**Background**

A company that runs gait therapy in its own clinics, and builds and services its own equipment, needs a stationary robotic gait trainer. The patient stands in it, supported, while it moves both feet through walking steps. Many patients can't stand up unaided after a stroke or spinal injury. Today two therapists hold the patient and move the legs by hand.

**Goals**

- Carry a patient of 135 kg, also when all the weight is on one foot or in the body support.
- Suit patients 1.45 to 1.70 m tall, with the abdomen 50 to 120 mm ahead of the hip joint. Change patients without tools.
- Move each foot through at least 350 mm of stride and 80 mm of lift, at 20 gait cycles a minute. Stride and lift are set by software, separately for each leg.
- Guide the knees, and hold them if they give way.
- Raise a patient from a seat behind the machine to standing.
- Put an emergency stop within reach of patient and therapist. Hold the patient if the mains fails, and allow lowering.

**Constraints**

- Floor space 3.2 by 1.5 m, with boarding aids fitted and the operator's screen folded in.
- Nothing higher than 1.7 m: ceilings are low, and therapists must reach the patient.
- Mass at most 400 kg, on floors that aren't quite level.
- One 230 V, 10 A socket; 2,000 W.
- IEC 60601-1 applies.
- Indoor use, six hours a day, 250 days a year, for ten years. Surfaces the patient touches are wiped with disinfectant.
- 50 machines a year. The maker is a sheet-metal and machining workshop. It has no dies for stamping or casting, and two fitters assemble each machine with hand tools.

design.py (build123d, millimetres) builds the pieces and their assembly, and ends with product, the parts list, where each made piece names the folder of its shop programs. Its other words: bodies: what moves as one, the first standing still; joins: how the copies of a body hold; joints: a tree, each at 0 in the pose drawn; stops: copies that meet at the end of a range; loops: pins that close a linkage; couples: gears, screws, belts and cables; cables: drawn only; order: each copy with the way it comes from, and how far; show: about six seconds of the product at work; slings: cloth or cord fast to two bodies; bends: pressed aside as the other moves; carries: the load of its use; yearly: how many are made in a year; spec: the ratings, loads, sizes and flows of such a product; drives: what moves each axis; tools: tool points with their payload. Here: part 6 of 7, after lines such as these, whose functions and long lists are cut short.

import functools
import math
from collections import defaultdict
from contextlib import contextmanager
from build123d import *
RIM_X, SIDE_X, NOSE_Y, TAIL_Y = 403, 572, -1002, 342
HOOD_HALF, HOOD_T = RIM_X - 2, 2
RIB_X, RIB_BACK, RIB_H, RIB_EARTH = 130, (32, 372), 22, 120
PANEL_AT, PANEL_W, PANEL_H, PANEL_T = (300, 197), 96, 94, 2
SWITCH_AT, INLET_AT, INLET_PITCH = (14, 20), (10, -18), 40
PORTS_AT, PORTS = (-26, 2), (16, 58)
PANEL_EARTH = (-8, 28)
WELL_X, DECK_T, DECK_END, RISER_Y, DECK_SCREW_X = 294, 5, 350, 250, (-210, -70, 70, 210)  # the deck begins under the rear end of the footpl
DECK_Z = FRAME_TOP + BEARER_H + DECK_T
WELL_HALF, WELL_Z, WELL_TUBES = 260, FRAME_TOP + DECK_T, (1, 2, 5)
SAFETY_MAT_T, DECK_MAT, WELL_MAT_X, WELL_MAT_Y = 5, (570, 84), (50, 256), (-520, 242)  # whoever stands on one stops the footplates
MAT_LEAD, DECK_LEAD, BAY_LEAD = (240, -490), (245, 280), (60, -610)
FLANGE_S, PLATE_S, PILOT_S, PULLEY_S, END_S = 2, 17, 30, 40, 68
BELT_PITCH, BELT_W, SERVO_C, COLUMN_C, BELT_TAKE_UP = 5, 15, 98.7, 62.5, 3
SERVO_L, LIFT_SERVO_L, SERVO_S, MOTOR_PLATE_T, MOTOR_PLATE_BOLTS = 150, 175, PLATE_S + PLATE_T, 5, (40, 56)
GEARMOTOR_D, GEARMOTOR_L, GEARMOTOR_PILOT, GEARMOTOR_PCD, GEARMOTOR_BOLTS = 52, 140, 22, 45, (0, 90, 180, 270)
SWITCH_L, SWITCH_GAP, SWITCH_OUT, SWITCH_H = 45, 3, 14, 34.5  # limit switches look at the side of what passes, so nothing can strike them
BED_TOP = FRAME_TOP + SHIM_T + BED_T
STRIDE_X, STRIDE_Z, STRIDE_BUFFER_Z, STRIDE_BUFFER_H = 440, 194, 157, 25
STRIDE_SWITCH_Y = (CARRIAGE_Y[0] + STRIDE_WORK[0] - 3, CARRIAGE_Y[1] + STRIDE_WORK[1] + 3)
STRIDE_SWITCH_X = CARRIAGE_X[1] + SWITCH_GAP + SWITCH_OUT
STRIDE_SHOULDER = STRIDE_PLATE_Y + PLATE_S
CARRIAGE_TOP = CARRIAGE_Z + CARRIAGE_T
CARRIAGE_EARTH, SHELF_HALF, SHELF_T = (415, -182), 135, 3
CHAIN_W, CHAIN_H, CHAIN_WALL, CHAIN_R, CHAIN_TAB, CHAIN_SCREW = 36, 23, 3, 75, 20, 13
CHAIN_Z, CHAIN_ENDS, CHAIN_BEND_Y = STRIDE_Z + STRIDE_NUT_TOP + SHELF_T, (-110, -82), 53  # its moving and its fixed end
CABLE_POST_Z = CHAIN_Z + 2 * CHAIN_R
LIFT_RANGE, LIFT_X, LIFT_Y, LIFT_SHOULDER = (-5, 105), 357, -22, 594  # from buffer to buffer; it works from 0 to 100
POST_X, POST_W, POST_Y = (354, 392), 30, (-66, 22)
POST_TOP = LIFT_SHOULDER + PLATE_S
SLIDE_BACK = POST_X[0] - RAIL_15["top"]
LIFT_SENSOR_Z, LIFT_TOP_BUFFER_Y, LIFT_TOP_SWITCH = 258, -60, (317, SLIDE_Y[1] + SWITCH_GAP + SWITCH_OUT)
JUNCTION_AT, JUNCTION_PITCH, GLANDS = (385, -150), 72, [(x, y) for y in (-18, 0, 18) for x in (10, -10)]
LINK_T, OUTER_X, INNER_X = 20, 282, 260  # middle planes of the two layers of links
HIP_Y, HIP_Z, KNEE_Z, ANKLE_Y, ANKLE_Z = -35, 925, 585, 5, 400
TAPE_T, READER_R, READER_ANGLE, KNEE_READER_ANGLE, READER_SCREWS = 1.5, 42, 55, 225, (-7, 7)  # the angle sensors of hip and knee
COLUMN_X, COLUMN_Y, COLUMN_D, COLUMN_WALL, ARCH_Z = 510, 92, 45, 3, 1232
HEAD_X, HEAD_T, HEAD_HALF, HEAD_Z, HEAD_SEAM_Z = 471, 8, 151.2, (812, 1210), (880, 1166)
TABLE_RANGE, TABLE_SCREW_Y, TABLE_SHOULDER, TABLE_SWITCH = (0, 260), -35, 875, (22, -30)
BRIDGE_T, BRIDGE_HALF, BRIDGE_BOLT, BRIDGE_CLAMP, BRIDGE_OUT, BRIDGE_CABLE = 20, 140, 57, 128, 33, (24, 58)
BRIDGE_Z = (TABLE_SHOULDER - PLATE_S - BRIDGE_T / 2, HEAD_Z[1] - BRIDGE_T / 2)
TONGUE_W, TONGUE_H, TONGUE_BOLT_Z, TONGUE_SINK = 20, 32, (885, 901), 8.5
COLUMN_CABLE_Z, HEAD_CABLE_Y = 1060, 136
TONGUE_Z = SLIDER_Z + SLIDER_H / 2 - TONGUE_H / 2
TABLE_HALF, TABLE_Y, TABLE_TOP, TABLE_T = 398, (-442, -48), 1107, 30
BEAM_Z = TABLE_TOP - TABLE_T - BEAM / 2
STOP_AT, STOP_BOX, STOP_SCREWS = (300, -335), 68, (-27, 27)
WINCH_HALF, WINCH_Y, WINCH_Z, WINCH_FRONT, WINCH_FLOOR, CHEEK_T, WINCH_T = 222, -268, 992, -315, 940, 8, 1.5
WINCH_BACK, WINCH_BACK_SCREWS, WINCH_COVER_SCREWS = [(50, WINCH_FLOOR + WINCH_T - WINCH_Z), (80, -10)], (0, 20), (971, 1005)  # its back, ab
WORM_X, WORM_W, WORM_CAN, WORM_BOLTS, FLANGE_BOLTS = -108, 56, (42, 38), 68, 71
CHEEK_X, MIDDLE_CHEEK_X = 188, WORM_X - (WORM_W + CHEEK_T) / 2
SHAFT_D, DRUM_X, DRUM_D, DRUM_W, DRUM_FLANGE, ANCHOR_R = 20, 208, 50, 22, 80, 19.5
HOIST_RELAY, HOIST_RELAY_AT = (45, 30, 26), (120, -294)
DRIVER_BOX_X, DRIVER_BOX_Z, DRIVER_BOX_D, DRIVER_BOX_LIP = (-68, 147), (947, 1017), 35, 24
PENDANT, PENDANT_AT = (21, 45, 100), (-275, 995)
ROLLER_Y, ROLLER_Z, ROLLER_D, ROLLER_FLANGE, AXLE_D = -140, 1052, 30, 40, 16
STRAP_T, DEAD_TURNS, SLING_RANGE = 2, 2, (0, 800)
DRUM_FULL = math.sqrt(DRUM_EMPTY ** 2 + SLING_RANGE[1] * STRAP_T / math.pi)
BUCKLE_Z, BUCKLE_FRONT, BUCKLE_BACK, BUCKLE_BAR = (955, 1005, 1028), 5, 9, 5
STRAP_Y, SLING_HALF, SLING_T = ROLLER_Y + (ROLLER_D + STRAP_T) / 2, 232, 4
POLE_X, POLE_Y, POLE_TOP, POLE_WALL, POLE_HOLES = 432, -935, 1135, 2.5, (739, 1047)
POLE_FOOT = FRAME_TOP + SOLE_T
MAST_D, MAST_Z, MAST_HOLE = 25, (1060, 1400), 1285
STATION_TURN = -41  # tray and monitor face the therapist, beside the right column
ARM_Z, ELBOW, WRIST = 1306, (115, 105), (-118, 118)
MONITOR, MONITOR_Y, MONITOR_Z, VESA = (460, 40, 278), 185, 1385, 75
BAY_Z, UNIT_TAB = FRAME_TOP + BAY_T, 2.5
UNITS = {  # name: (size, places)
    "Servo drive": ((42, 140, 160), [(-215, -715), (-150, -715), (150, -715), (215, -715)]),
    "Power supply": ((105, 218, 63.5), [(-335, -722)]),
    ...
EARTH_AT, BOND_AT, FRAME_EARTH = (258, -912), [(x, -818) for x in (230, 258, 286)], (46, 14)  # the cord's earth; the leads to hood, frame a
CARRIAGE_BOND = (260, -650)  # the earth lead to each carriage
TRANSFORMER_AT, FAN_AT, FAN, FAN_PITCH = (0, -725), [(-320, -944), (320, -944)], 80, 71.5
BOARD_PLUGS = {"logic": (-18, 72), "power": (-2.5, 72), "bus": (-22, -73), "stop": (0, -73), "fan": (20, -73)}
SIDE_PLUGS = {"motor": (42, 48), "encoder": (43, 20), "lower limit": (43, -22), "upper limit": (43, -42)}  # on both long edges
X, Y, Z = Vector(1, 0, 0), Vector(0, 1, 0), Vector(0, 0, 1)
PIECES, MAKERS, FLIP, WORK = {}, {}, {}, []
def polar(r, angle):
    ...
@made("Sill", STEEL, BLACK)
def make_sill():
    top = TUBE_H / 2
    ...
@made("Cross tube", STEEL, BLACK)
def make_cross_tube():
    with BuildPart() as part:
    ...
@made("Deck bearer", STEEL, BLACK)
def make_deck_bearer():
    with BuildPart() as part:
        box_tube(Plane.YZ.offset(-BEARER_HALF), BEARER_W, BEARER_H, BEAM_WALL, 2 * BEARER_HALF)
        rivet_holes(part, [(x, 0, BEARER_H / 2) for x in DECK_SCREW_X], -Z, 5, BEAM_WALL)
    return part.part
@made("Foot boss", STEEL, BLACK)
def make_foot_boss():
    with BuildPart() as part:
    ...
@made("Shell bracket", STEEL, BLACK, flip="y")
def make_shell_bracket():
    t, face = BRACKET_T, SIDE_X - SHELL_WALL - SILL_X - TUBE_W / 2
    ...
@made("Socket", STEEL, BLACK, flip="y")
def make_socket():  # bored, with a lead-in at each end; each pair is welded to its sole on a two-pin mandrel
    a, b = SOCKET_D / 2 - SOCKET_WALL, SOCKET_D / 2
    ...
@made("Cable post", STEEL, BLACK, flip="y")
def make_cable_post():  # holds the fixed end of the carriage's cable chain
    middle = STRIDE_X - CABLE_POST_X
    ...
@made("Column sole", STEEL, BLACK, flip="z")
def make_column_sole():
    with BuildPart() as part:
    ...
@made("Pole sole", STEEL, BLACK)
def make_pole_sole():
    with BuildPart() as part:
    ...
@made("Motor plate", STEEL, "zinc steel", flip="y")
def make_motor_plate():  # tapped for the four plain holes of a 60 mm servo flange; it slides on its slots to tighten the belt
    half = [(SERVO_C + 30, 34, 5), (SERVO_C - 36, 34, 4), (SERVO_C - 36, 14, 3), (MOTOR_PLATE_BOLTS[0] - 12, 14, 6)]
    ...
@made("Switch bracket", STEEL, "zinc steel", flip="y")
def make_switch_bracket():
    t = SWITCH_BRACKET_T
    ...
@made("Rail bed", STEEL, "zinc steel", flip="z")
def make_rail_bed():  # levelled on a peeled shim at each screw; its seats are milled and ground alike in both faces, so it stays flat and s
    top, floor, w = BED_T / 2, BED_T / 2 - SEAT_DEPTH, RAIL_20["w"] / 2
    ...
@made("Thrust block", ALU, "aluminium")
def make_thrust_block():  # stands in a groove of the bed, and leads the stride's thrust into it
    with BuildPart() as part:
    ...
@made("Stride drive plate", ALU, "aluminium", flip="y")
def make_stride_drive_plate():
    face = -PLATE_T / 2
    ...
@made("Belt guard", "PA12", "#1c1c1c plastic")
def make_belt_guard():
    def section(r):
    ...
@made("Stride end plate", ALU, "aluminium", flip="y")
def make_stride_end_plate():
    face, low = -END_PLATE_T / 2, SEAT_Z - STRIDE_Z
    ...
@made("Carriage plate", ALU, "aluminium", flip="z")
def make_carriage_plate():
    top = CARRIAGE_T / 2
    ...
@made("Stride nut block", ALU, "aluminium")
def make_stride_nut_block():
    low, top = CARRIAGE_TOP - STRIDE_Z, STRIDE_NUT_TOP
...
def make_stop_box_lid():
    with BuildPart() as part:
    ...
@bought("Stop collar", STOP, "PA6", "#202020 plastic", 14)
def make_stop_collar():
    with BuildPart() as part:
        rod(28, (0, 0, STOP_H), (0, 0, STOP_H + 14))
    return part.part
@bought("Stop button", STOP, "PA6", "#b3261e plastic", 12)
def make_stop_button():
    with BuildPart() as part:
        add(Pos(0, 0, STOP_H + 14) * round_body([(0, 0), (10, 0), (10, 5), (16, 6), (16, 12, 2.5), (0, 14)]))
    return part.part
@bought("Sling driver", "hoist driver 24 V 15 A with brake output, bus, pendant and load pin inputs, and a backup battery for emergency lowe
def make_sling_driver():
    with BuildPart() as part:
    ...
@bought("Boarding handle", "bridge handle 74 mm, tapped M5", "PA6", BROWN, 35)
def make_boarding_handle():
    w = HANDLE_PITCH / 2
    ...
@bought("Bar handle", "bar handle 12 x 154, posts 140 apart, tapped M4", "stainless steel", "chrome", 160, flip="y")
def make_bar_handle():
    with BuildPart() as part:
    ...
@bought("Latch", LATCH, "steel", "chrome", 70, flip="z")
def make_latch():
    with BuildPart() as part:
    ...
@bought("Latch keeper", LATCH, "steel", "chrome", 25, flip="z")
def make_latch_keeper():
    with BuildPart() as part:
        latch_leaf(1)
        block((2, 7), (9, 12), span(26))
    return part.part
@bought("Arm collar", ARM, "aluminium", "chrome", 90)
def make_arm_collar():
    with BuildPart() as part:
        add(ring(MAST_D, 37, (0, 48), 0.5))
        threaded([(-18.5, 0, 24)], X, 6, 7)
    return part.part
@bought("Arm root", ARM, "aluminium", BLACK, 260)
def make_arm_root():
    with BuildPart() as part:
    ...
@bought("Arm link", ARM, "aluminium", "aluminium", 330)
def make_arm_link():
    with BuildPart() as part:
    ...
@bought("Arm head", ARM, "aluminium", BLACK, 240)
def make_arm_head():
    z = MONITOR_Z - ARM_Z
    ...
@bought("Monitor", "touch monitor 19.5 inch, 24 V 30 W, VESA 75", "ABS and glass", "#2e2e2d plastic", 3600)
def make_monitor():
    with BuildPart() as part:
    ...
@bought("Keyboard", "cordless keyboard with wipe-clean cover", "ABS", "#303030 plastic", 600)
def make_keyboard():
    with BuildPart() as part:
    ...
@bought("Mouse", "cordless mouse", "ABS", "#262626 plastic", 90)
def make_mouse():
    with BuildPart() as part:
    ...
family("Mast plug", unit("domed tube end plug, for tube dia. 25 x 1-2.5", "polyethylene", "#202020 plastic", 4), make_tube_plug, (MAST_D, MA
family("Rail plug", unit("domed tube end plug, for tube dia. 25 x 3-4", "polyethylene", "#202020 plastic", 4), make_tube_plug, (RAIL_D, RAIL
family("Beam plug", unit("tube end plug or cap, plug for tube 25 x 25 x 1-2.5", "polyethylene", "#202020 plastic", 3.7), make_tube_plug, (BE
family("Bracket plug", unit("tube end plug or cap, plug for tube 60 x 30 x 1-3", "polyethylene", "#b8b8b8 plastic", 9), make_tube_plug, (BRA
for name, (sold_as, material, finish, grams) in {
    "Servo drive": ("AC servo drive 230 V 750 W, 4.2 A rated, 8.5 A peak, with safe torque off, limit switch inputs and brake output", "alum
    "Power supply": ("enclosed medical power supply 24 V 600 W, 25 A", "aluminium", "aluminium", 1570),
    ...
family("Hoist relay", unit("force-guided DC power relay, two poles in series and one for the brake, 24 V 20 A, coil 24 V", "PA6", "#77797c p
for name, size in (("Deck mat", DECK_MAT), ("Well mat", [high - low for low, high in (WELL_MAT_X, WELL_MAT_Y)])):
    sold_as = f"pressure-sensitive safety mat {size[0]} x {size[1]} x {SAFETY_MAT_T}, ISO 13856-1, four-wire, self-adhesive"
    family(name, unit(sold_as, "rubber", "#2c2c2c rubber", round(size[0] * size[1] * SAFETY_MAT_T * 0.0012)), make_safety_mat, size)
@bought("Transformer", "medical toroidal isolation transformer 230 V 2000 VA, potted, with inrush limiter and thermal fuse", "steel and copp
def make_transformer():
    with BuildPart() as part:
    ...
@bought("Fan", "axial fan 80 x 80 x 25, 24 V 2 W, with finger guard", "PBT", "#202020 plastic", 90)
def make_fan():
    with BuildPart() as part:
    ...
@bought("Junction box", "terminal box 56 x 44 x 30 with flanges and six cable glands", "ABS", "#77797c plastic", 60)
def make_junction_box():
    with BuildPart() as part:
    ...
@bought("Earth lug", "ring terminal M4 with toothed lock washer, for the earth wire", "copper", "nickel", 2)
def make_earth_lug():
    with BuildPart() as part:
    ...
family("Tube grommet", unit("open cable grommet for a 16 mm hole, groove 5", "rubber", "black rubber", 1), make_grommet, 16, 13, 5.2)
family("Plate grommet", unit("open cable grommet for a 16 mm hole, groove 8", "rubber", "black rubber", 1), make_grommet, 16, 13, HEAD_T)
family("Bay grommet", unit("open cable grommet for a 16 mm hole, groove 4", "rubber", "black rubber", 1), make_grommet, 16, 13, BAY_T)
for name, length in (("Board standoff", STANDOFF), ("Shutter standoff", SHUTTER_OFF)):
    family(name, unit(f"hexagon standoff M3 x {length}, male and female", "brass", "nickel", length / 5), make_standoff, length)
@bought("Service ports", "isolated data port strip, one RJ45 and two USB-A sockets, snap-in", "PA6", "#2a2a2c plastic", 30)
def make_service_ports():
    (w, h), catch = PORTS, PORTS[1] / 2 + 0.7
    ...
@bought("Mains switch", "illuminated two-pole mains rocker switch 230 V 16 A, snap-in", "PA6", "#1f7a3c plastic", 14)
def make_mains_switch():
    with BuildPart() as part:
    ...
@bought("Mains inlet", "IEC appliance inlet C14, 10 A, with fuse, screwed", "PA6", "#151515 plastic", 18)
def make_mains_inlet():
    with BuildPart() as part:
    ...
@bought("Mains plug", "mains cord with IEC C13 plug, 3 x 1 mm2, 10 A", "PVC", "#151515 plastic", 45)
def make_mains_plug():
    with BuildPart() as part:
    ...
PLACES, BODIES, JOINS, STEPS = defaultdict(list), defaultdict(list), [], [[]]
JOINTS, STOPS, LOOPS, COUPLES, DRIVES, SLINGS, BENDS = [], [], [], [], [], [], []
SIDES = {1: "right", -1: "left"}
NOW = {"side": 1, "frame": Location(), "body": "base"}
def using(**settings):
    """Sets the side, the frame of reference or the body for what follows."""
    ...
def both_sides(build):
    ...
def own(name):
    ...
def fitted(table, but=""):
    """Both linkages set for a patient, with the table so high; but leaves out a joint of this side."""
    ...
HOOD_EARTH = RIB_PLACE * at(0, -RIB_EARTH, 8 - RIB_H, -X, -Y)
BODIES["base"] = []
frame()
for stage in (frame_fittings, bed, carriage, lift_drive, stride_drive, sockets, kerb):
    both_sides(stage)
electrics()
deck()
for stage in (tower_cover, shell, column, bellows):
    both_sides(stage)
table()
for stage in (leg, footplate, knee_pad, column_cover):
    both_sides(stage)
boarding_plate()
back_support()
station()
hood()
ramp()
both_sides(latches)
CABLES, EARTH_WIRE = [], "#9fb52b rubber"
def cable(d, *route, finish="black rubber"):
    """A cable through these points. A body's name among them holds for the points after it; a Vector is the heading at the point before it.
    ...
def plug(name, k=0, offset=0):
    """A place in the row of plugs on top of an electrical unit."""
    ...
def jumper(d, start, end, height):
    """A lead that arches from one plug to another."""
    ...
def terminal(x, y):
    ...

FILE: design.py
def bay_wiring():
    switch, inlet = ((PANEL_AT[0] + x, NOSE_Y + deep, PANEL_AT[1] + z) for (x, z), deep in ((SWITCH_AT, 24), (INLET_AT, 26)))
    coil = lambda x, y: (TRANSFORMER_AT[0] + x, TRANSFORMER_AT[1] + y, BAY_Z + 100)
    cable(7, (inlet[0], NOSE_Y - 32, inlet[2] + 5), -Y, (335, -1068, 140), (375, -1085, 88), (420, -1072, 82), (445, -1035, 84), (425, -1008, 56), (390, -965, 40), (385, -900, 40), Y, (385, -400, 40), Y)
    cable(5, inlet, Y, (inlet[0], -950, 198), switch, -Y)
    cable(5, (switch[0] - 6, *switch[1:]), Y, (260, -940, 225), plug("Mains filter", 0, 8), -Z)
    cable(5, (PANEL_AT[0] + PORTS_AT[0], NOSE_Y + 22, PANEL_AT[1] + PORTS_AT[1] + 19), Y, (255, -962, 262), (100, -975, 275), -X, (-60, -960, 285), plug("Motion controller", 0, 22), -Z)
    earth, (to_hood, to_frame, to_panel) = functools.partial(cable, 2.5, finish=EARTH_WIRE), ((x, y - 16, BAY_Z + 2) for x, y in BOND_AT)
    earth((inlet[0] - 8, *inlet[1:]), Y, (270, -960, 150), (EARTH_AT[0], EARTH_AT[1] - 16, BAY_Z + 2), Y)
    earth(to_frame, -Y, (280, -865, 135), (390, -893, 135), X, (455, -893, 135), (POLE_X + FRAME_EARTH[0], POLE_Y + FRAME_EARTH[1] + 16, POLE_FOOT + 2), -Y)
    earth(to_panel, -Y, (284, -870, 150), (286, -945, 195), (PANEL_AT[0] + PANEL_EARTH[0], NOSE_Y + HOOD_T + 4, PANEL_AT[1] + PANEL_EARTH[1] - 16), Z)
    earth(to_hood, -Y, (215, -870, 150), (60, -865, 240), (RIB_X - 5, -850, 370), tuple((HOOD_EARTH * Pos(0, -16, 2)).position), Z)  # long enough to lay the hood aside
    jumper(6, plug("Mains filter", 0, -8), coil(30, -55), 270)
    fuse = lambda way: plug("Fuse block", 0, 6 * way - 15)
    jumper(6, coil(-20, -58), plug("Circuit breaker", 0, 6), 250)
    jumper(6, plug("Circuit breaker"), plug("Contactor", 1, -6), 235)
    jumper(7, plug("Contactor", 1, 6), plug("Contactor", 0, -6), 255)
    jumper(6, plug("Circuit breaker", 0, -6), plug("Power supply", 0, -55), 330)
    jumper(7, plug("Power supply", 0, -35), fuse(0), 235)
    for k in (0, 1):  # coil and mirror contact
        jumper(3, plug("Safety relay"), plug("Contactor", k, 6 * (1 - k)), 250)
    jumper(4, fuse(1), plug("Motion controller", 0, -12), 275)
    jumper(4, plug("Motion controller", 0, 14), plug("Safety relay", 0, -4), 285)
    jumper(4, fuse(2), terminal(*BOARD_PLUGS["logic"]), 375)
    jumper(7, fuse(4), plug("Contactor", 1, -12), 300)
    jumper(6, plug("Contactor", 0, 12), terminal(*BOARD_PLUGS["power"]), 365)
    jumper(4, plug("Motion controller", 0, 6), terminal(*BOARD_PLUGS["bus"]), 345)
    jumper(3, plug("Safety relay", 0, 4), terminal(*BOARD_PLUGS["stop"]), 290)
    for k in range(4):
        jumper(5, plug("Contactor"), plug("Servo drive", k, -42), 320 + 8 * k)  # mains, and the brakes' switched 24 V
        jumper(4, plug("Servo drive", k - 1, -22) if k else plug("Motion controller"), plug("Servo drive", k, -10), 320)
        jumper(3, plug("Servo drive", k - 1, -32) if k else plug("Safety relay", 0, -2), plug("Servo drive", k, -28), 312)  # safe torque off
    for side in SIDES:  # the safety mats, under the well's floor to the relay
        x, (u, v) = side * MAT_LEAD[0], (BAY_LEAD[0] + 2.5 * side, BAY_LEAD[1])
        cable(4, (x, MAT_LEAD[1], WELL_Z), -Z, (x, MAT_LEAD[1] - 5, 75), (0.8 * x, -525, 52), (u, v + 18, 52), -Y, (u, v, 80), Z, (u, v, 200), Z, (u, v - 40, 245), -Y, (u, -880, 255), -Y, plug("Safety relay", 0, 6 + side), -Z)
    cable(4, (*DECK_LEAD, DECK_Z), -Z, (*DECK_LEAD, WELL_Z + 20), -Z, (DECK_LEAD[0], RISER_Y + 10, WELL_Z + 2.5), -Y, (DECK_LEAD[0], WELL_MAT_Y[1], WELL_Z + 2.5), -Y)
    for k, (x, y) in enumerate(FAN_AT):
        jumper(3, (x, y + FAN / 2 - 1, BAY_Z + 25), terminal(*BOARD_PLUGS["fan"]) if k else fuse(3), 215)


def side_wiring():
    right, carriage, top = NOW["side"] > 0, own("carriage"), BAY_Z + UNITS["Servo drive"][0][2] + 8
    outer, inner = (UNITS["Servo drive"][1][k] for k in (3, 2))
    socket_y, socket_z = STRIDE_SHOULDER - SERVO_S + SERVO_L + 14, LIFT_SHOULDER + SERVO_S - LIFT_SERVO_L - 14
    gland = lambda k, high: (JUNCTION_AT[0] + GLANDS[k][0], JUNCTION_AT[1] + GLANDS[k][1], CARRIAGE_TOP + 30 + high)
    into_box = lambda k: [gland(k, 20), -Z, gland(k, 0), -Z]
    def start(x, y, z, high):  # from a plug in the bay to this side's cable way
        x *= NOW["side"]
        return [(x, y, z), Z, (x + 25, y + 15, high), *([(x + 110, -610, high)] if x < 250 else []), *([(380, -590, high)] if x < 350 else [])]
    board = lambda name, high: start(*terminal(NOW["side"] * SIDE_PLUGS[name][0], SIDE_PLUGS[name][1]), 170 if right else high)
    low, high = (z + CHAIN_H / 2 for z in (CHAIN_Z, CABLE_POST_Z))
    bend = lambda x: [(x, CHAIN_BEND_Y, high), Y, carriage, (x, CHAIN_BEND_Y + CHAIN_R, low + CHAIN_R), -Z, (x, CHAIN_BEND_Y, low), -Y]
    cable(CHAIN_H, (STRIDE_X, CHAIN_ENDS[1] + CHAIN_TAB, high), Y, *bend(STRIDE_X), (STRIDE_X, CHAIN_ENDS[0] + CHAIN_TAB, low), -Y, finish="#1b1b1b plastic")  # the cable chain's links
    def chain(offset):
        x = STRIDE_X + offset
        return [(420 + offset, -590, high), (x, -500, high), Y, (x, CHAIN_ENDS[1] - CHAIN_TAB, high), Y, *bend(x), (x, CHAIN_ENDS[0] - 5, low), -Y]
    for k, d in enumerate((8, 6)):  # power and brake, encoder
        z = STRIDE_Z + SERVO_C + 13 - 26 * k
        cable(d, (outer[0], outer[1] + 20 + 20 * k, top), Z, (320, -660 + 15 * k, 338), (470 + 20 * k, -595, 350), Y, (478 + 16 * k, -510, 350), Y, (485 + 12 * k, -390, z + 10), Y,
              (465 + 6 * k, socket_y + 50 + 15 * k, z), -X, (STRIDE_X, socket_y, z), -Y)
        cable(d, (inner[0], inner[1] + 20 + 20 * k, top), Z, (300, -650 + 15 * k, 380), *chain(-5 + 9 * k), (420 + 5 * k, -155 - 12 * k, 244), *into_box(k))
        cable(d, carriage, gland(4 + k, 0), Z, gland(4 + k, 16), Z, (402, -90, 224 + 14 * k), Y, (402, 30, 224 + 14 * k), Y, (365, LIFT_Y + SERVO_C - 13 + 26 * k, 300), (LIFT_X, LIFT_Y + SERVO_C - 13 + 26 * k, socket_z), Z)
    cable(2.5, (CARRIAGE_BOND[0], CARRIAGE_BOND[1] - 16, BAY_Z + 2), -Y, (262, -690, 160), Z, (280, -660, 360), *chain(10), (460, -165, 215), -Z, (CARRIAGE_EARTH[0] + 16, CARRIAGE_EARTH[1], CARRIAGE_TOP + 2), -X, finish=EARTH_WIRE)
    cable(3, carriage, (SLIDE_BACK + SWITCH_GAP + SWITCH_L, POST_Y[1], LIFT_SENSOR_Z), X, (POST_X[1], POST_Y[1], LIFT_SENSOR_Z), X, (404, 5, LIFT_SENSOR_Z), -Y, (402, -100, LIFT_SENSOR_Z), -Y, *into_box(2))
    x, tail = LIFT_TOP_SWITCH[0], LIFT_TOP_SWITCH[1] - SWITCH_OUT + SWITCH_L
    cable(3, carriage, (x, tail, POST_TOP - SWITCH_H), Y, (x, tail + 8, 560), -Z, (x, tail + 4, 320), -Z, (350, 106, 272), X, (402, 70, 270), -Y, (402, -100, 270), -Y, *into_box(3))
    tail, z = STRIDE_SWITCH_X - SWITCH_OUT + SWITCH_L, BED_TOP + SWITCH_H
    for k, y in enumerate(STRIDE_SWITCH_Y):
        cable(3, (outer[0], outer[1] + 5 * k, top), Z, (300, -700, 300), (520, -610, 230), (556 - 5 * k, -500, 185), Y, (556 - 5 * k, y - 45, 185), Y, (545, y - 8, z + 5), (tail, y, z), -X)
    def climb(x, y):  # under the rail bed, and up the rear leg of the U tube
        under = [item for along_bed in (-500, -340, -180, -20, 50) for item in ((514 + x, along_bed, 84), Y)]
        return [(510 + x, -610, 135), (514 + x, -555, 98), *under, (COLUMN_X + x, COLUMN_Y + y, 120), Z, *[item for z in (400, 700, COLUMN_CABLE_Z - 25) for item in ((COLUMN_X + x, COLUMN_Y + y, z), Z)]]
    motor_top = TABLE_SHOULDER - PLATE_S + GEARMOTOR_L
    for d, name, height, x, y in ((6, "motor", 360, -3, 4), (4, "encoder", 366, 2, 8)):
        cable(d, *board(name, height), *climb(x, y), (COLUMN_X + x, COLUMN_Y - 20, COLUMN_CABLE_Z), -Y, (COLUMN_X + x, TABLE_SCREW_Y + COLUMN_C, motor_top), -Z)
    hole, switch = (COLUMN_X + BRIDGE_CABLE[0], BRIDGE_CABLE[1]), (COLUMN_X + TABLE_SWITCH[0], TABLE_SCREW_Y + TABLE_SWITCH[1])
    for name, height, travel, z, way in zip(("lower limit", "upper limit"), (352, 346), TABLE_RANGE, BRIDGE_Z, (-Z, Z)):
        s, end = way.Z, TONGUE_Z + travel + way.Z * (TONGUE_H / 2 + SWITCH_GAP + SWITCH_L)
        cable(3, *board(name, height), *climb(2 * s, -10), (COLUMN_X + 1, COLUMN_Y - 20, COLUMN_CABLE_Z + 4 * s), -Y, (*hole, COLUMN_CABLE_Z + 45 * s), way, (*hole, z - 20 * s), way, (*hole, z + 12 * s), way,
              (hole[0], 35, end + 12 * s), -Y, (switch[0], switch[1] + 15, end + 12 * s), -Y, (*switch, end), -way)
    def to_table(k):  # out of the column, through a hanging loop and along the table's beam
        z = COLUMN_CABLE_Z + 2 - 6 * k
        return [*climb(5, 2 - 7 * k), (COLUMN_X, COLUMN_Y + 20, z), Y, (HEAD_X + 12, HEAD_CABLE_Y, z), -X, (HEAD_X - 6, HEAD_CABLE_Y, z), -X, (440, 140 + 7 * k, 1025), -Z, (436, 150 + 7 * k, 915), -Z,
                "table", (385, 175 + 7 * k, 915), Z, (380, 175 + 7 * k, 1010), Z, (355, 165 + 7 * k, 1050), -X, (332 - 7 * k, 120, BEAM_Z), -Y, (332 - 7 * k, -140, BEAM_Z), -Y]
    to_driver = lambda k: [(290, -215 + 7 * k, BEAM_Z), -X, (160, -215 + 7 * k, BEAM_Z), -X, (105 - 7 * k, -250, 1025), (94 - 7 * k, WINCH_FRONT, WINCH_Z + 4), -Y]
    to_buttons = [(325, -245, 1044), (315, -300, 1030), (308, -315, 990), "table top", (302, -335, 1000), Z, (*STOP_AT, 1070), Z, (*STOP_AT, TABLE_TOP + STOP_SEAM), Z]
    cable(7, *start(*plug("Contactor" if right else "Safety relay", 0, 9), 340), *to_table(0), *(to_driver(0) if right else to_buttons))
    reader = [(OUTER_X + 2, HIP_Y + y, HIP_Z + z) for y, z in (polar(READER_R + 5, READER_ANGLE), polar(READER_R + 25, READER_ANGLE))]
    across = to_driver(2) if right else [(290, -196, BEAM_Z), -X, (-60, -196, BEAM_Z), -X, (-85, -230, 1030), (-90, WINCH_FRONT, WINCH_Z + 9), -Y]
    cable(3, "table", *reader, (312, -15, 1050), (319, -60, BEAM_Z), -Y, (319, -140, BEAM_Z), -Y, *across)
    y, z = polar(READER_R + 5, KNEE_READER_ANGLE)  # the knee's sensor, up the back of the thigh with a loop for its telescope
    cable(3, own("shank"), (INNER_X, HIP_Y + y, KNEE_Z + z), (250, HIP_Y + y - 4, KNEE_Z + z - 14), (243, HIP_Y + 10, KNEE_Z - 48), Y, own("knee head"), (243, 8, KNEE_Z + 10), Z, (258, 8, 690), Z,
          own("thigh"), (266, 10, 760), Z, (272, 22, 775), Y, (276, 32, 750), -Z, (280, 30, 700), -Z, (OUTER_X, 18, 685), -Y, (OUTER_X, 4, 705), Z, (OUTER_X, 4, 890), Z, "table", (OUTER_X, 16, 950), reader[0])
    x, pin = CHEEK_X - CHEEK_T / 2 - 5, CHEEK_X - CHEEK_T / 2 - 10  # the load pin's lead
    cable(3, "table", (pin, ROLLER_Y, ROLLER_Z), -X, (pin - 10, ROLLER_Y - 14, ROLLER_Z), -Y, (x, WINCH_Y + WINCH_BACK[1][0], ROLLER_Z + 6), -Y,
          *([] if right else [(150, -206, BEAM_Z), -X, (-60, -206, BEAM_Z), -X]), (110 if right else -80, -245, 1035), (96 if right else -84, WINCH_FRONT, WINCH_Z + 8), -Y)
    if right:  # commands for the winch, the angle sensors' bus and limit contacts, and the reset key
        cable(4, *start(*plug("Motion controller", 0, -16), 334), *to_table(1), *to_driver(1))
    over = lambda y, z, r: (DRUM_X, y - 0.3 * r, z + 0.95 * r)
    slope = Vector(0, 0.95, 0.3)
    cable(STRAP_T, "table", over(WINCH_Y, WINCH_Z, DRUM_FULL), slope, over(ROLLER_Y, ROLLER_Z, STRAP_Y - ROLLER_Y), slope, (DRUM_X, STRAP_Y, ROLLER_Z), -Z,
          own("strap"), (DRUM_X, STRAP_Y, BUCKLE_Z[2]), -Z, finish="#1a1a1a fabric")  # polyester webbing 20 x 1.5, 7 kN, with 0.25 of polyurethane on each face


def table_wiring():
    relay = lambda x: (HOIST_RELAY_AT[0] + x, HOIST_RELAY_AT[1], WINCH_FLOOR + WINCH_T + HOIST_RELAY[2] + 8)
    cable(6, "table", (86, WINCH_FRONT, WINCH_Z - 4), Y, (98, -297, 996), relay(-10), -Z)
    cable(6, "table", relay(0), Z, (118, -290, 1005), (95, -240, 1028), (WORM_X + WORM_W / 2 + 140, WINCH_Y + WORM_CAN[0], WINCH_Z + WORM_CAN[1]), -X)
    cable(4, "table top", (STOP_AT[0] - 3, STOP_AT[1], TABLE_TOP + STOP_SEAM), -Z, (STOP_AT[0] - 3, STOP_AT[1], 1070), -Z, (290, -335, 1005), -Z, "table", (275, -315, 990), (255, -303, 1050), Z,
          (225, -303, 1074.5), -X, (180, -303, 1074.5), -X, (140, -300, 1030), relay(10), -Z)  # the buttons' third contacts, in the relay's coil circuit
    cable(4, "table top", (3 - STOP_AT[0], STOP_AT[1], TABLE_TOP + STOP_SEAM), -Z, (3 - STOP_AT[0], STOP_AT[1], 1078), -Z, (-275, -330, 1062), X, (275, -330, 1062), X, (*STOP_AT, 1078), Z, (*STOP_AT, TABLE_TOP + STOP_SEAM), Z)
    x = WINCH_HALF + WINCH_T + PENDANT[0] / 2
    cable(5, "table", (x, PENDANT_AT[0], PENDANT_AT[1] - PENDANT[2] / 2), -Z, (x, -285, 800), -Z, (205, -310, 750), -X, (175, -332, 800), Z, (130, -332, DRIVER_BOX_Z[0]), Z)


def station_wiring():
    with using(frame=Pos(POLE_X, POLE_Y) * Rot(0, 0, STATION_TURN)):
        local = lambda *p: tuple((NOW["frame"].inverse() * Pos(*p)).position)
        feed = [local(*plug("Motion controller", 0, -4)), Z, local(100, -965, 300), local(372, -950, 285), local(408, -972, 235), local(410, -982, 170), -Z,
                local(410, -982, 100), -Z, local(415, -958, 76), local(420, POLE_Y, 105), Z, local(422, POLE_Y, 200), Z]
        cable(5, *feed, (0, 0, 600), Z, (0, 0, MAST_Z[0] - 20), Z, (0, -3, MAST_HOLE - 16), Z, (0, 13, MAST_HOLE), Y, (5, 45, ARM_Z + 14), (ELBOW[0] - 50, ELBOW[1] - 5, ARM_Z + 22),
              "monitor link", (55, 134, ARM_Z + 28), (20, 140, ARM_Z + 50), -X, (-30, 142, ARM_Z + 50), -X, "monitor", (WRIST[0] + 55, MONITOR_Y, ARM_Z + 50), Y)


bay_wiring()
both_sides(side_wiring)
table_wiring()
station_wiring()


def stance(right, left):
    """Both feet, (stride, lift), with the table top set forward and the buttock pad brought up."""
    return {**fitted(215), "table top": -80, "back bar": -160, **{f"{side} {name}": value for side, foot in (("right", right), ("left", left)) for name, value in zip(("stride", "lift"), foot)}}


STRIKE, STAND, PUSH, SWING = (-150, 0), (-20, 0), (110, 15), (-20, 70)

if __name__ == "__main__":
    assembly = Compound(children=[
        *[place * MAKERS["Sill"]() for place in PLACES["Sill"]],  # Sill
        *[place * MAKERS["Cross tube"]() for place in PLACES["Cross tube"]],  # Cross tube
        *[place * MAKERS["Deck bearer"]() for place in PLACES["Deck bearer"]],  # Deck bearer
        *[place * MAKERS["Foot boss"]() for place in PLACES["Foot boss"]],  # Foot boss
        *[place * MAKERS["Shell bracket"]() for place in PLACES["Shell bracket"]],  # Shell bracket
        *[place * MAKERS["Socket"]() for place in PLACES["Socket"]],  # Socket
        *[place * MAKERS["Cable post"]() for place in PLACES["Cable post"]],  # Cable post
        *[place * MAKERS["Column sole"]() for place in PLACES["Column sole"]],  # Column sole
        *[place * MAKERS["Pole sole"]() for place in PLACES["Pole sole"]],  # Pole sole
        *[place * MAKERS["Motor plate"]() for place in PLACES["Motor plate"]],  # Motor plate
        *[place * MAKERS["Switch bracket"]() for place in PLACES["Switch bracket"]],  # Switch bracket
        *[place * MAKERS["Rail bed"]() for place in PLACES["Rail bed"]],  # Rail bed
        *[place * MAKERS["Thrust block"]() for place in PLACES["Thrust block"]],  # Thrust block
        *[place * MAKERS["Stride drive plate"]() for place in PLACES["Stride drive plate"]],  # Stride drive plate
        *[place * MAKERS["Belt guard"]() for place in PLACES["Belt guard"]],  # Belt guard
        *[place * MAKERS["Stride end plate"]() for place in PLACES["Stride end plate"]],  # Stride end plate
        *[place * MAKERS["Carriage plate"]() for place in PLACES["Carriage plate"]],  # Carriage plate
        *[place * MAKERS["Stride nut block"]() for place in PLACES["Stride nut block"]],  # Stride nut block
        *[place * MAKERS["Chain shelf"]() for place in PLACES["Chain shelf"]],  # Chain shelf
        *[place * MAKERS["Tower post"]() for place in PLACES["Tower post"]],  # Tower post
        *[place * MAKERS["Lift drive plate"]() for place in PLACES["Lift drive plate"]],  # Lift drive plate
        *[place * MAKERS["Lift slide"]() for place in PLACES["Lift slide"]],  # Lift slide
        *[place * MAKERS["Lift nut block"]() for place in PLACES["Lift nut block"]],  # Lift nut block
        *[place * MAKERS["Tower front"]() for place in PLACES["Tower front"]],  # Tower front
        *[place * MAKERS["Tower back"]() for place in PLACES["Tower back"]],  # Tower back
        *[place * MAKERS["Tower inner side"]() for place in PLACES["Tower inner side"]],  # Tower inner side
        *[place * MAKERS["Hub shutter"]() for place in PLACES["Hub shutter"]],  # Hub shutter
        *[place * MAKERS["Tower lug"]() for place in PLACES["Tower lug"]],  # Tower lug
        *[place * MAKERS["Tower outer side"]() for place in PLACES["Tower outer side"]],  # Tower outer side
        *[place * MAKERS["Thigh rod"]() for place in PLACES["Thigh rod"]],  # Thigh rod
        *[place * MAKERS["Shank rod"]() for place in PLACES["Shank rod"]],  # Shank rod
        *[place * MAKERS["Rod tie"]() for place in PLACES["Rod tie"]],  # Rod tie
        *[place * MAKERS["Thigh"]() for place in PLACES["Thigh"]],  # Thigh
        *[place * MAKERS["Thigh guide"]() for place in PLACES["Thigh guide"]],  # Thigh guide
        *[place * MAKERS["Knee head"]() for place in PLACES["Knee head"]],  # Knee head
        *[place * MAKERS["Shank"]() for place in PLACES["Shank"]],  # Shank
        *[place * MAKERS["Ankle link"]() for place in PLACES["Ankle link"]],  # Ankle link
        *[place * MAKERS["Pivot spacer"]() for place in PLACES["Pivot spacer"]],  # Pivot spacer
        *[place * MAKERS["Ankle hub"]() for place in PLACES["Ankle hub"]],  # Ankle hub
        *[place * MAKERS["Foot hanger"]() for place in PLACES["Foot hanger"]],  # Foot hanger
        *[place * MAKERS["Foot angle"]() for place in PLACES["Foot angle"]],  # Foot angle
        *[place * MAKERS["Footplate"]() for place in PLACES["Footplate"]],  # Footplate
        *[place * MAKERS["Foot tread"]() for place in PLACES["Foot tread"]],  # Foot tread
        *[place * MAKERS["Knee arm"]() for place in PLACES["Knee arm"]],  # Knee arm
        *[place * MAKERS["Knee shell"]() for place in PLACES["Knee shell"]],  # Knee shell
        *[place * MAKERS["Knee cushion"]() for place in PLACES["Knee cushion"]],  # Knee cushion
        *[place * MAKERS["U tube"]() for place in PLACES["U tube"]],  # U tube
        *[place * MAKERS["Lower bridge"]() for place in PLACES["Lower bridge"]],  # Lower bridge
        *[place * MAKERS["Upper bridge"]() for place in PLACES["Upper bridge"]],  # Upper bridge
        *[place * MAKERS["Column plate"]() for place in PLACES["Column plate"]],  # Column plate
        *[place * MAKERS["Slot seal"]() for place in PLACES["Slot seal"]],  # Slot seal
        *[place * MAKERS["Rod holder"]() for place in PLACES["Rod holder"]],  # Rod holder
        *[place * MAKERS["Table slider"]() for place in PLACES["Table slider"]],  # Table slider
        *[place * MAKERS["Table nut block"]() for place in PLACES["Table nut block"]],  # Table nut block
        *[place * MAKERS["Column cover"]() for place in PLACES["Column cover"]],  # Column cover
        *[place * MAKERS["Badge"]() for place in PLACES["Badge"]],  # Badge
        *[place * MAKERS["Hand rail"]() for place in PLACES["Hand rail"]],  # Hand rail
        *[place * MAKERS["Back bar"]() for place in PLACES["Back bar"]],  # Back bar
        *[place * MAKERS["Pad tube"]() for place in PLACES["Pad tube"]],  # Pad tube
        *[place * MAKERS["Pad plate"]() for place in PLACES["Pad plate"]],  # Pad plate
        *[place * MAKERS["Buttock pad"]() for place in PLACES["Buttock pad"]],  # Buttock pad
        *[place * MAKERS["Saddle"]() for place in PLACES["Saddle"]],  # Saddle
        *[place * MAKERS["Hip ear"]() for place in PLACES["Hip ear"]],  # Hip ear
        *[place * MAKERS["Strut"]() for place in PLACES["Strut"]],  # Strut
        *[place * MAKERS["Brace"]() for place in PLACES["Brace"]],  # Brace
        *[place * MAKERS["Hip bracket"]() for place in PLACES["Hip bracket"]],  # Hip bracket
        *[place * MAKERS["Table beam"]() for place in PLACES["Table beam"]],  # Table beam
        *[place * MAKERS["Table tie"]() for place in PLACES["Table tie"]],  # Table tie
        *[place * MAKERS["Table top"]() for place in PLACES["Table top"]],  # Table top
        *[place * MAKERS["Abdomen pad"]() for place in PLACES["Abdomen pad"]],  # Abdomen pad
        *[place * MAKERS["Winch cheek"]() for place in PLACES["Winch cheek"]],  # Winch cheek
        *[place * MAKERS["Motor cheek"]() for place in PLACES["Motor cheek"]],  # Motor cheek
        *[place * MAKERS["Winch cover"]() for place in PLACES["Winch cover"]],  # Winch cover
        *[place * MAKERS["Winch back"]() for place in PLACES["Winch back"]],  # Winch back
        *[place * MAKERS["Winch side"]() for place in PLACES["Winch side"]],  # Winch side
        *[place * MAKERS["Winch shaft"]() for place in PLACES["Winch shaft"]],  # Winch shaft
        *[place * MAKERS["Strap drum"]() for place in PLACES["Strap drum"]],  # Strap drum
        *[place * MAKERS["Strap roller"]() for place in PLACES["Strap roller"]],  # Strap roller
        *[place * MAKERS["Pelvic sling"]() for place in PLACES["Pelvic sling"]],  # Pelvic sling
        *[place * MAKERS["Right shell"]() for place in PLACES["Right shell"]],  # Right shell
        *[place * MAKERS["Left shell"]() for place in PLACES["Left shell"]],  # Left shell
        *[place * MAKERS["Rim band"]() for place in PLACES["Rim band"]],  # Rim band
        *[place * MAKERS["Ledge rail"]() for place in PLACES["Ledge rail"]],  # Ledge rail
        *[place * MAKERS["Ledge post"]() for place in PLACES["Ledge post"]],  # Ledge post
        *[place * MAKERS["Front post"]() for place in PLACES["Front post"]],  # Front post
        *[place * MAKERS["Post foot"]() for place in PLACES["Post foot"]],  # Post foot
        *[place * MAKERS["Hood"]() for place in PLACES["Hood"]],  # Hood
        *[place * MAKERS["Hood rib"]() for place in PLACES["Hood rib"]],  # Hood rib
        *[place * MAKERS["Mains panel"]() for place in PLACES["Mains panel"]],  # Mains panel
        *[place * MAKERS["Bulkhead"]() for place in PLACES["Bulkhead"]],  # Bulkhead
        *[place * MAKERS["Kerb"]() for place in PLACES["Kerb"]],  # Kerb
        *[place * MAKERS["End band"]() for place in PLACES["End band"]],  # End band
        *[place * MAKERS["End cap"]() for place in PLACES["End cap"]],  # End cap
        *[place * MAKERS["Deck"]() for place in PLACES["Deck"]],  # Deck
        *[place * MAKERS["Well floor"]() for place in PLACES["Well floor"]],  # Well floor
        *[place * MAKERS["Stirrup"]() for place in PLACES["Stirrup"]],  # Stirrup
        *[place * MAKERS["Boarding plate"]() for place in PLACES["Boarding plate"]],  # Boarding plate
        *[place * MAKERS["Boarding foot"]() for place in PLACES["Boarding foot"]],  # Boarding foot
        *[place * MAKERS["Platform rib"]() for place in PLACES["Platform rib"]],  # Platform rib
        *[place * MAKERS["Slope rib"]() for place in PLACES["Slope rib"]],  # Slope rib
        *[place * MAKERS["Toe rib"]() for place in PLACES["Toe rib"]],  # Toe rib
        *[place * MAKERS["Platform top"]() for place in PLACES["Platform top"]],  # Platform top
        *[place * MAKERS["Slope top"]() for place in PLACES["Slope top"]],  # Slope top
        *[place * MAKERS["Toe top"]() for place in PLACES["Toe top"]],  # Toe top
        *[place * MAKERS["Ramp flange"]() for place in PLACES["Ramp flange"]],  # Ramp flange
        *[place * MAKERS["Floor mat"]() for place in PLACES["Floor mat"]],  # Floor mat
        *[place * MAKERS["Ramp strip"]() for place in PLACES["Ramp strip"]],  # Ramp strip
        *[place * MAKERS["Pole"]() for place in PLACES["Pole"]],  # Pole
        *[place * MAKERS["Pole bush"]() for place in PLACES["Pole bush"]],  # Pole bush
        *[place * MAKERS["Mast"]() for place in PLACES["Mast"]],  # Mast
        *[place * MAKERS["Tray collar"]() for place in PLACES["Tray collar"]],  # Tray collar
        *[place * MAKERS["Tray arm"]() for place in PLACES["Tray arm"]],  # Tray arm
        *[place * MAKERS["Keyboard tray"]() for place in PLACES["Keyboard tray"]],  # Keyboard tray
        *[place * MAKERS["Tray handle"]() for place in PLACES["Tray handle"]],  # Tray handle
        *[place * MAKERS["Electrical plate"]() for place in PLACES["Electrical plate"]],  # Electrical plate
        *[place * MAKERS["Control board"]() for place in PLACES["Control board"]],  # Control board
        *[place * MAKERS["Bearing 6000 inner"]() for place in PLACES["Bearing 6000 inner"]],  # Bearing 6000 inner
        *[place * MAKERS["Bearing 6000 outer"]() for place in PLACES["Bearing 6000 outer"]],  # Bearing 6000 outer
        *[place * MAKERS["Bearing 6002 inner"]() for place in PLACES["Bearing 6002 inner"]],  # Bearing 6002 inner
        *[place * MAKERS["Bearing 6002 outer"]() for place in PLACES["Bearing 6002 outer"]],  # Bearing 6002 outer
        *[place * MAKERS["Bearing 3203 inner"]() for place in PLACES["Bearing 3203 inner"]],  # Bearing 3203 inner
        *[place * MAKERS["Bearing 3203 outer"]() for place in PLACES["Bearing 3203 outer"]],  # Bearing 3203 outer
        *[place * MAKERS["Pivot washer"]() for place in PLACES["Pivot washer"]],  # Pivot washer
        *[place * MAKERS["Stop pin"]() for place in PLACES["Stop pin"]],  # Stop pin
        *[place * MAKERS["Hub dowel"]() for place in PLACES["Hub dowel"]],  # Hub dowel
        *[place * MAKERS["Post dowel"]() for place in PLACES["Post dowel"]],  # Post dowel
        *[place * MAKERS["Anchor pin"]() for place in PLACES["Anchor pin"]],  # Anchor pin
        *[place * MAKERS["Table peg"]() for place in PLACES["Table peg"]],  # Table peg
        *[place * MAKERS["Ankle pin"]() for place in PLACES["Ankle pin"]],  # Ankle pin
        *[place * MAKERS["Knee butt"]() for place in PLACES["Knee butt"]],  # Knee butt
        *[place * MAKERS["Bed shim"]() for place in PLACES["Bed shim"]],  # Bed shim
        *[place * MAKERS["Rod pin"]() for place in PLACES["Rod pin"]],  # Rod pin
        *[place * MAKERS["Circlip 10"]() for place in PLACES["Circlip 10"]],  # Circlip 10
        *[place * MAKERS["Circlip 15"]() for place in PLACES["Circlip 15"]],  # Circlip 15
        *[place * MAKERS["Foot washer"]() for place in PLACES["Foot washer"]],  # Foot washer
        *[place * MAKERS["Stop washer"]() for place in PLACES["Stop washer"]],  # Stop washer
        *[place * MAKERS["Roller washer"]() for place in PLACES["Roller washer"]],  # Roller washer
        *[place * MAKERS["Table washer"]() for place in PLACES["Table washer"]],  # Table washer
        *[place * MAKERS["Ankle bush"]() for place in PLACES["Ankle bush"]],  # Ankle bush
        *[place * MAKERS["Column liner"]() for place in PLACES["Column liner"]],  # Column liner
        *[place * MAKERS["Guide rod"]() for place in PLACES["Guide rod"]],  # Guide rod
        *[place * MAKERS["Stop ring"]() for place in PLACES["Stop ring"]],  # Stop ring
        *[place * MAKERS["Telescope rod"]() for place in PLACES["Telescope rod"]],  # Telescope rod
        *[place * MAKERS["Slider bush"]() for place in PLACES["Slider bush"]],  # Slider bush
        *[place * MAKERS["Foot nut"]() for place in PLACES["Foot nut"]],  # Foot nut
        *[place * MAKERS["Switch nut"]() for place in PLACES["Switch nut"]],  # Switch nut
        *[place * MAKERS["Axle nut"]() for place in PLACES["Axle nut"]],  # Axle nut
        *[place * MAKERS["Rivet nut M5"]() for place in PLACES["Rivet nut M5"]],  # Rivet nut M5
        *[place * MAKERS["Rivet nut M6"]() for place in PLACES["Rivet nut M6"]],  # Rivet nut M6
        *[place * MAKERS["Clinch nut M3"]() for place in PLACES["Clinch nut M3"]],  # Clinch nut M3
        *[place * MAKERS["Clinch nut M4"]() for place in PLACES["Clinch nut M4"]],  # Clinch nut M4
        *[place * MAKERS["Key 4"]() for place in PLACES["Key 4"]],  # Key 4
        *[place * MAKERS["Key 3"]() for place in PLACES["Key 3"]],  # Key 3
        *[place * MAKERS["Worm key"]() for place in PLACES["Worm key"]],  # Worm key
        *[place * MAKERS["Drum key"]() for place in PLACES["Drum key"]],  # Drum key
        *[place * MAKERS["Ramp peg"]() for place in PLACES["Ramp peg"]],  # Ramp peg
        *[place * MAKERS["Levelling foot"]() for place in PLACES["Levelling foot"]],  # Levelling foot
        *[place * MAKERS["Stride rail"]() for place in PLACES["Stride rail"]],  # Stride rail
        *[place * MAKERS["Stride block"]() for place in PLACES["Stride block"]],  # Stride block
        *[place * MAKERS["Lift rail"]() for place in PLACES["Lift rail"]],  # Lift rail
        *[place * MAKERS["Lift block"]() for place in PLACES["Lift block"]],  # Lift block
        *[place * MAKERS["Stride ball screw"]() for place in PLACES["Stride ball screw"]],  # Stride ball screw
        *[place * MAKERS["Stride ball nut"]() for place in PLACES["Stride ball nut"]],  # Stride ball nut
        *[place * MAKERS["Lift ball screw"]() for place in PLACES["Lift ball screw"]],  # Lift ball screw
        *[place * MAKERS["Lift ball nut"]() for place in PLACES["Lift ball nut"]],  # Lift ball nut
        *[place * MAKERS["Table ball screw"]() for place in PLACES["Table ball screw"]],  # Table ball screw
        *[place * MAKERS["Table ball nut"]() for place in PLACES["Table ball nut"]],  # Table ball nut
        *[place * MAKERS["Support 15 housing"]() for place in PLACES["Support 15 housing"]],  # Support 15 housing
        *[place * MAKERS["Support 15 rings"]() for place in PLACES["Support 15 rings"]],  # Support 15 rings
        *[place * MAKERS["Lock nut 15"]() for place in PLACES["Lock nut 15"]],  # Lock nut 15
        *[place * MAKERS["Support 12 housing"]() for place in PLACES["Support 12 housing"]],  # Support 12 housing
        *[place * MAKERS["Support 12 rings"]() for place in PLACES["Support 12 rings"]],  # Support 12 rings
        *[place * MAKERS["Lock nut 12"]() for place in PLACES["Lock nut 12"]],  # Lock nut 12
        *[place * MAKERS["Servo pulley"]() for place in PLACES["Servo pulley"]],  # Servo pulley
        *[place * MAKERS["Stride pulley"]() for place in PLACES["Stride pulley"]],  # Stride pulley
        *[place * MAKERS["Lift pulley"]() for place in PLACES["Lift pulley"]],  # Lift pulley
        *[place * MAKERS["Table pulley"]() for place in PLACES["Table pulley"]],  # Table pulley
        *[place * MAKERS["Servo belt"]() for place in PLACES["Servo belt"]],  # Servo belt
        *[place * MAKERS["Table belt"]() for place in PLACES["Table belt"]],  # Table belt
        *[place * MAKERS["Servo case"]() for place in PLACES["Servo case"]],  # Servo case
        *[place * MAKERS["Servo rotor"]() for place in PLACES["Servo rotor"]],  # Servo rotor
        *[place * MAKERS["Lift servo case"]() for place in PLACES["Lift servo case"]],  # Lift servo case
        *[place * MAKERS["Lift servo rotor"]() for place in PLACES["Lift servo rotor"]],  # Lift servo rotor
        *[place * MAKERS["Gear motor case"]() for place in PLACES["Gear motor case"]],  # Gear motor case
        *[place * MAKERS["Gear motor output"]() for place in PLACES["Gear motor output"]],  # Gear motor output
        *[place * MAKERS["Worm motor case"]() for place in PLACES["Worm motor case"]],  # Worm motor case
        *[place * MAKERS["Worm wheel"]() for place in PLACES["Worm wheel"]],  # Worm wheel
        *[place * MAKERS["Roller axle"]() for place in PLACES["Roller axle"]],  # Roller axle
        *[place * MAKERS["Flange bearing housing"]() for place in PLACES["Flange bearing housing"]],  # Flange bearing housing
        *[place * MAKERS["Flange bearing ring"]() for place in PLACES["Flange bearing ring"]],  # Flange bearing ring
        *[place * MAKERS["Ankle bearing outer"]() for place in PLACES["Ankle bearing outer"]],  # Ankle bearing outer
        *[place * MAKERS["Ankle bearing inner"]() for place in PLACES["Ankle bearing inner"]],  # Ankle bearing inner
        *[place * MAKERS["Stride buffer"]() for place in PLACES["Stride buffer"]],  # Stride buffer
        *[place * MAKERS["Top buffer"]() for place in PLACES["Top buffer"]],  # Top buffer
        *[place * MAKERS["Ankle spring"]() for place in PLACES["Ankle spring"]],  # Ankle spring
        *[place * MAKERS["Limit switch"]() for place in PLACES["Limit switch"]],  # Limit switch
        *[place * MAKERS["Hip reader"]() for place in PLACES["Hip reader"]],  # Hip reader
        *[place * MAKERS["Hip tape"]() for place in PLACES["Hip tape"]],  # Hip tape
        *[place * MAKERS["Knee reader"]() for place in PLACES["Knee reader"]],  # Knee reader
        *[place * MAKERS["Knee tape"]() for place in PLACES["Knee tape"]],  # Knee tape
        *[place * MAKERS["Pad lever"]() for place in PLACES["Pad lever"]],  # Pad lever
        *[place * MAKERS["Clamp lever"]() for place in PLACES["Clamp lever"]],  # Clamp lever
        *[place * MAKERS["Table lever"]() for place in PLACES["Table lever"]],  # Table lever
        *[place * MAKERS["Wing screw"]() for place in PLACES["Wing screw"]],  # Wing screw
        *[place * MAKERS["Thigh pin"]() for place in PLACES["Thigh pin"]],  # Thigh pin
        *[place * MAKERS["Shank pin"]() for place in PLACES["Shank pin"]],  # Shank pin
        *[place * MAKERS["Lock pin"]() for place in PLACES["Lock pin"]],  # Lock pin
        *[place * MAKERS["Chain bracket"]() for place in PLACES["Chain bracket"]],  # Chain bracket
        *[place * MAKERS["Foot strap"]() for place in PLACES["Foot strap"]],  # Foot strap
        *[place * MAKERS["Sling buckle"]() for place in PLACES["Sling buckle"]],  # Sling buckle
        *[place * MAKERS["Buckle tail"]() for place in PLACES["Buckle tail"]],  # Buckle tail
        *[place * MAKERS["Strap tongue"]() for place in PLACES["Strap tongue"]],  # Strap tongue
        *[place * MAKERS["Pendant"]() for place in PLACES["Pendant"]],  # Pendant
        *[place * MAKERS["Pad insert"]() for place in PLACES["Pad insert"]],  # Pad insert
        *[place * MAKERS["Table insert"]() for place in PLACES["Table insert"]],  # Table insert
        *[place * MAKERS["Front bellows"]() for place in PLACES["Front bellows"]],  # Front bellows
        *[place * MAKERS["Rear bellows"]() for place in PLACES["Rear bellows"]],  # Rear bellows
        *[place * MAKERS["Stop box base"]() for place in PLACES["Stop box base"]],  # Stop box base
        *[place * MAKERS["Stop box lid"]() for place in PLACES["Stop box lid"]],  # Stop box lid
        *[place * MAKERS["Stop collar"]() for place in PLACES["Stop collar"]],  # Stop collar
        *[place * MAKERS["Stop button"]() for place in PLACES["Stop button"]],  # Stop button
        *[place * MAKERS["Sling driver"]() for place in PLACES["Sling driver"]],  # Sling driver
        *[place * MAKERS["Boarding handle"]() for place in PLACES["Boarding handle"]],  # Boarding handle
        *[place * MAKERS["Bar handle"]() for place in PLACES["Bar handle"]],  # Bar handle
        *[place * MAKERS["Latch"]() for place in PLACES["Latch"]],  # Latch
        *[place * MAKERS["Latch keeper"]() for place in PLACES["Latch keeper"]],  # Latch keeper
        *[place * MAKERS["Arm collar"]() for place in PLACES["Arm collar"]],  # Arm collar
        *[place * MAKERS["Arm root"]() for place in PLACES["Arm root"]],  # Arm root
        *[place * MAKERS["Arm link"]() for place in PLACES["Arm link"]],  # Arm link
        *[place * MAKERS["Arm head"]() for place in PLACES["Arm head"]],  # Arm head
        *[place * MAKERS["Monitor"]() for place in PLACES["Monitor"]],  # Monitor
        *[place * MAKERS["Keyboard"]() for place in PLACES["Keyboard"]],  # Keyboard
        *[place * MAKERS["Mouse"]() for place in PLACES["Mouse"]],  # Mouse
        *[place * MAKERS["Mast plug"]() for place in PLACES["Mast plug"]],  # Mast plug
        *[place * MAKERS["Rail plug"]() for place in PLACES["Rail plug"]],  # Rail plug
        *[place * MAKERS["Beam plug"]() for place in PLACES["Beam plug"]],  # Beam plug
        *[place * MAKERS["Bracket plug"]() for place in PLACES["Bracket plug"]],  # Bracket plug
        *[place * MAKERS["Servo drive"]() for place in PLACES["Servo drive"]],  # Servo drive
        *[place * MAKERS["Power supply"]() for place in PLACES["Power supply"]],  # Power supply
        *[place * MAKERS["Motion controller"]() for place in PLACES["Motion controller"]],  # Motion controller
        *[place * MAKERS["Safety relay"]() for place in PLACES["Safety relay"]],  # Safety relay
        *[place * MAKERS["Contactor"]() for place in PLACES["Contactor"]],  # Contactor
        *[place * MAKERS["Circuit breaker"]() for place in PLACES["Circuit breaker"]],  # Circuit breaker
        *[place * MAKERS["Fuse block"]() for place in PLACES["Fuse block"]],  # Fuse block
        *[place * MAKERS["Mains filter"]() for place in PLACES["Mains filter"]],  # Mains filter
        *[place * MAKERS["Hoist relay"]() for place in PLACES["Hoist relay"]],  # Hoist relay
        *[place * MAKERS["Deck mat"]() for place in PLACES["Deck mat"]],  # Deck mat
        *[place * MAKERS["Well mat"]() for place in PLACES["Well mat"]],  # Well mat
        *[place * MAKERS["Transformer"]() for place in PLACES["Transformer"]],  # Transformer
        *[place * MAKERS["Fan"]() for place in PLACES["Fan"]],  # Fan
        *[place * MAKERS["Junction box"]() for place in PLACES["Junction box"]],  # Junction box
        *[place * MAKERS["Earth lug"]() for place in PLACES["Earth lug"]],  # Earth lug
        *[place * MAKERS["Tube grommet"]() for place in PLACES["Tube grommet"]],  # Tube grommet
        *[place * MAKERS["Plate grommet"]() for place in PLACES["Plate grommet"]],  # Plate grommet
        *[place * MAKERS["Bay grommet"]() for place in PLACES["Bay grommet"]],  # Bay grommet
        *[place * MAKERS["Board standoff"]() for place in PLACES["Board standoff"]],  # Board standoff
        *[place * MAKERS["Shutter standoff"]() for place in PLACES["Shutter standoff"]],  # Shutter standoff
        *[place * MAKERS["Service ports"]() for place in PLACES["Service ports"]],  # Service ports
        *[place * MAKERS["Mains switch"]() for place in PLACES["Mains switch"]],  # Mains switch
        *[place * MAKERS["Mains inlet"]() for place in PLACES["Mains inlet"]],  # Mains inlet
        *[place * MAKERS["Mains plug"]() for place in PLACES["Mains plug"]],  # Mains plug
        *[place * MAKERS["Cap screw M6x30"]() for place in PLACES["Cap screw M6x30"]],  # Cap screw M6x30
        *[place * MAKERS["Cap screw M5x20"]() for place in PLACES["Cap screw M5x20"]],  # Cap screw M5x20
        *[place * MAKERS["Cap screw M8x50"]() for place in PLACES["Cap screw M8x50"]],  # Cap screw M8x50
        *[place * MAKERS["Cap screw M8x30"]() for place in PLACES["Cap screw M8x30"]],  # Cap screw M8x30
        *[place * MAKERS["Cap screw M4x20"]() for place in PLACES["Cap screw M4x20"]],  # Cap screw M4x20
        *[place * MAKERS["Cap screw M4x16"]() for place in PLACES["Cap screw M4x16"]],  # Cap screw M4x16
        *[place * MAKERS["Button screw M4x8"]() for place in PLACES["Button screw M4x8"]],  # Button screw M4x8
        *[place * MAKERS["Cap screw M5x12"]() for place in PLACES["Cap screw M5x12"]],  # Cap screw M5x12
        *[place * MAKERS["Cap screw M5x16"]() for place in PLACES["Cap screw M5x16"]],  # Cap screw M5x16
        *[place * MAKERS["Button screw M6x16"]() for place in PLACES["Button screw M6x16"]],  # Button screw M6x16
        *[place * MAKERS["Set screw M4x10"]() for place in PLACES["Set screw M4x10"]],  # Set screw M4x10
        *[place * MAKERS["Set screw M4x6"]() for place in PLACES["Set screw M4x6"]],  # Set screw M4x6
        *[place * MAKERS["Cap screw M6x25"]() for place in PLACES["Cap screw M6x25"]],  # Cap screw M6x25
        *[place * MAKERS["Countersunk screw M3x8"]() for place in PLACES["Countersunk screw M3x8"]],  # Countersunk screw M3x8
        *[place * MAKERS["Cap screw M6x80"]() for place in PLACES["Cap screw M6x80"]],  # Cap screw M6x80
        *[place * MAKERS["Button screw M4x10"]() for place in PLACES["Button screw M4x10"]],  # Button screw M4x10
        *[place * MAKERS["Cap screw M8x20"]() for place in PLACES["Cap screw M8x20"]],  # Cap screw M8x20
        *[place * MAKERS["Cap screw M6x14"]() for place in PLACES["Cap screw M6x14"]],  # Cap screw M6x14
        *[place * MAKERS["Button screw M4x6"]() for place in PLACES["Button screw M4x6"]],  # Button screw M4x6
        *[place * MAKERS["Button screw M4x30"]() for place in PLACES["Button screw M4x30"]],  # Button screw M4x30
        *[place * MAKERS["Button screw M3x6"]() for place in PLACES["Button screw M3x6"]],  # Button screw M3x6
        *[place * MAKERS["Button screw M4x5"]() for place in PLACES["Button screw M4x5"]],  # Button screw M4x5
        *[place * MAKERS["Button screw M3x8"]() for place in PLACES["Button screw M3x8"]],  # Button screw M3x8
        *[place * MAKERS["Cap screw M6x16"]() for place in PLACES["Cap screw M6x16"]],  # Cap screw M6x16
        *[place * MAKERS["Countersunk screw M6x16"]() for place in PLACES["Countersunk screw M6x16"]],  # Countersunk screw M6x16
        *[place * MAKERS["Countersunk screw M5x16"]() for place in PLACES["Countersunk screw M5x16"]],  # Countersunk screw M5x16
        *[place * MAKERS["Cap screw M6x20"]() for place in PLACES["Cap screw M6x20"]],  # Cap screw M6x20
        *[place * MAKERS["Button screw M5x10"]() for place in PLACES["Button screw M5x10"]],  # Button screw M5x10
        *[place * MAKERS["Button screw M5x30"]() for place in PLACES["Button screw M5x30"]],  # Button screw M5x30
        *[place * MAKERS["Cap screw M6x65"]() for place in PLACES["Cap screw M6x65"]],  # Cap screw M6x65
        *[place * MAKERS["Set screw M5x6"]() for place in PLACES["Set screw M5x6"]],  # Set screw M5x6
        *[place * MAKERS["Cap screw M8x45"]() for place in PLACES["Cap screw M8x45"]],  # Cap screw M8x45
        *[place * MAKERS["Set screw M6x6"]() for place in PLACES["Set screw M6x6"]],  # Set screw M6x6
        *[place * MAKERS["Cap screw M8x16"]() for place in PLACES["Cap screw M8x16"]],  # Cap screw M8x16
        *[place * MAKERS["Set screw M5x10"]() for place in PLACES["Set screw M5x10"]],  # Set screw M5x10
        *[place * MAKERS["Set screw M4x4"]() for place in PLACES["Set screw M4x4"]],  # Set screw M4x4
        *[place * MAKERS["Button screw M6x12"]() for place in PLACES["Button screw M6x12"]],  # Button screw M6x12
        *[place * MAKERS["Button screw M4x40"]() for place in PLACES["Button screw M4x40"]],  # Button screw M4x40
        *[place * MAKERS["Cap screw M4x30"]() for place in PLACES["Cap screw M4x30"]],  # Cap screw M4x30
        *[place * MAKERS["Cap screw M6x12"]() for place in PLACES["Cap screw M6x12"]],  # Cap screw M6x12
        *[place * MAKERS["Cap screw M5x40"]() for place in PLACES["Cap screw M5x40"]],  # Cap screw M5x40
        *[place * MAKERS["Cap screw M10x45"]() for place in PLACES["Cap screw M10x45"]],  # Cap screw M10x45
        *[place * MAKERS["Cap screw M3x25"]() for place in PLACES["Cap screw M3x25"]],  # Cap screw M3x25
        *[place * MAKERS["Cap screw M10x40"]() for place in PLACES["Cap screw M10x40"]],  # Cap screw M10x40
        *[place * MAKERS["Set screw M12x10"]() for place in PLACES["Set screw M12x10"]],  # Set screw M12x10
        *[place * MAKERS["Set screw M6x10"]() for place in PLACES["Set screw M6x10"]],  # Set screw M6x10
    ])
    for name, entry in PIECES.items():
        if "grams" in entry and MAKERS[name]().work["threads"]:
            entry["threads"] = MAKERS[name]().work["threads"]

product = {
    "name": "Robotic gait trainer",
    "yearly": 50,
    "pieces": PIECES,
    "bodies": BODIES,
    "joins": JOINS,
    "joints": JOINTS,
    "stops": STOPS,
    "loops": LOOPS,
    "couples": COUPLES,
    "slings": SLINGS,
    "bends": BENDS,
    "drives": DRIVES,
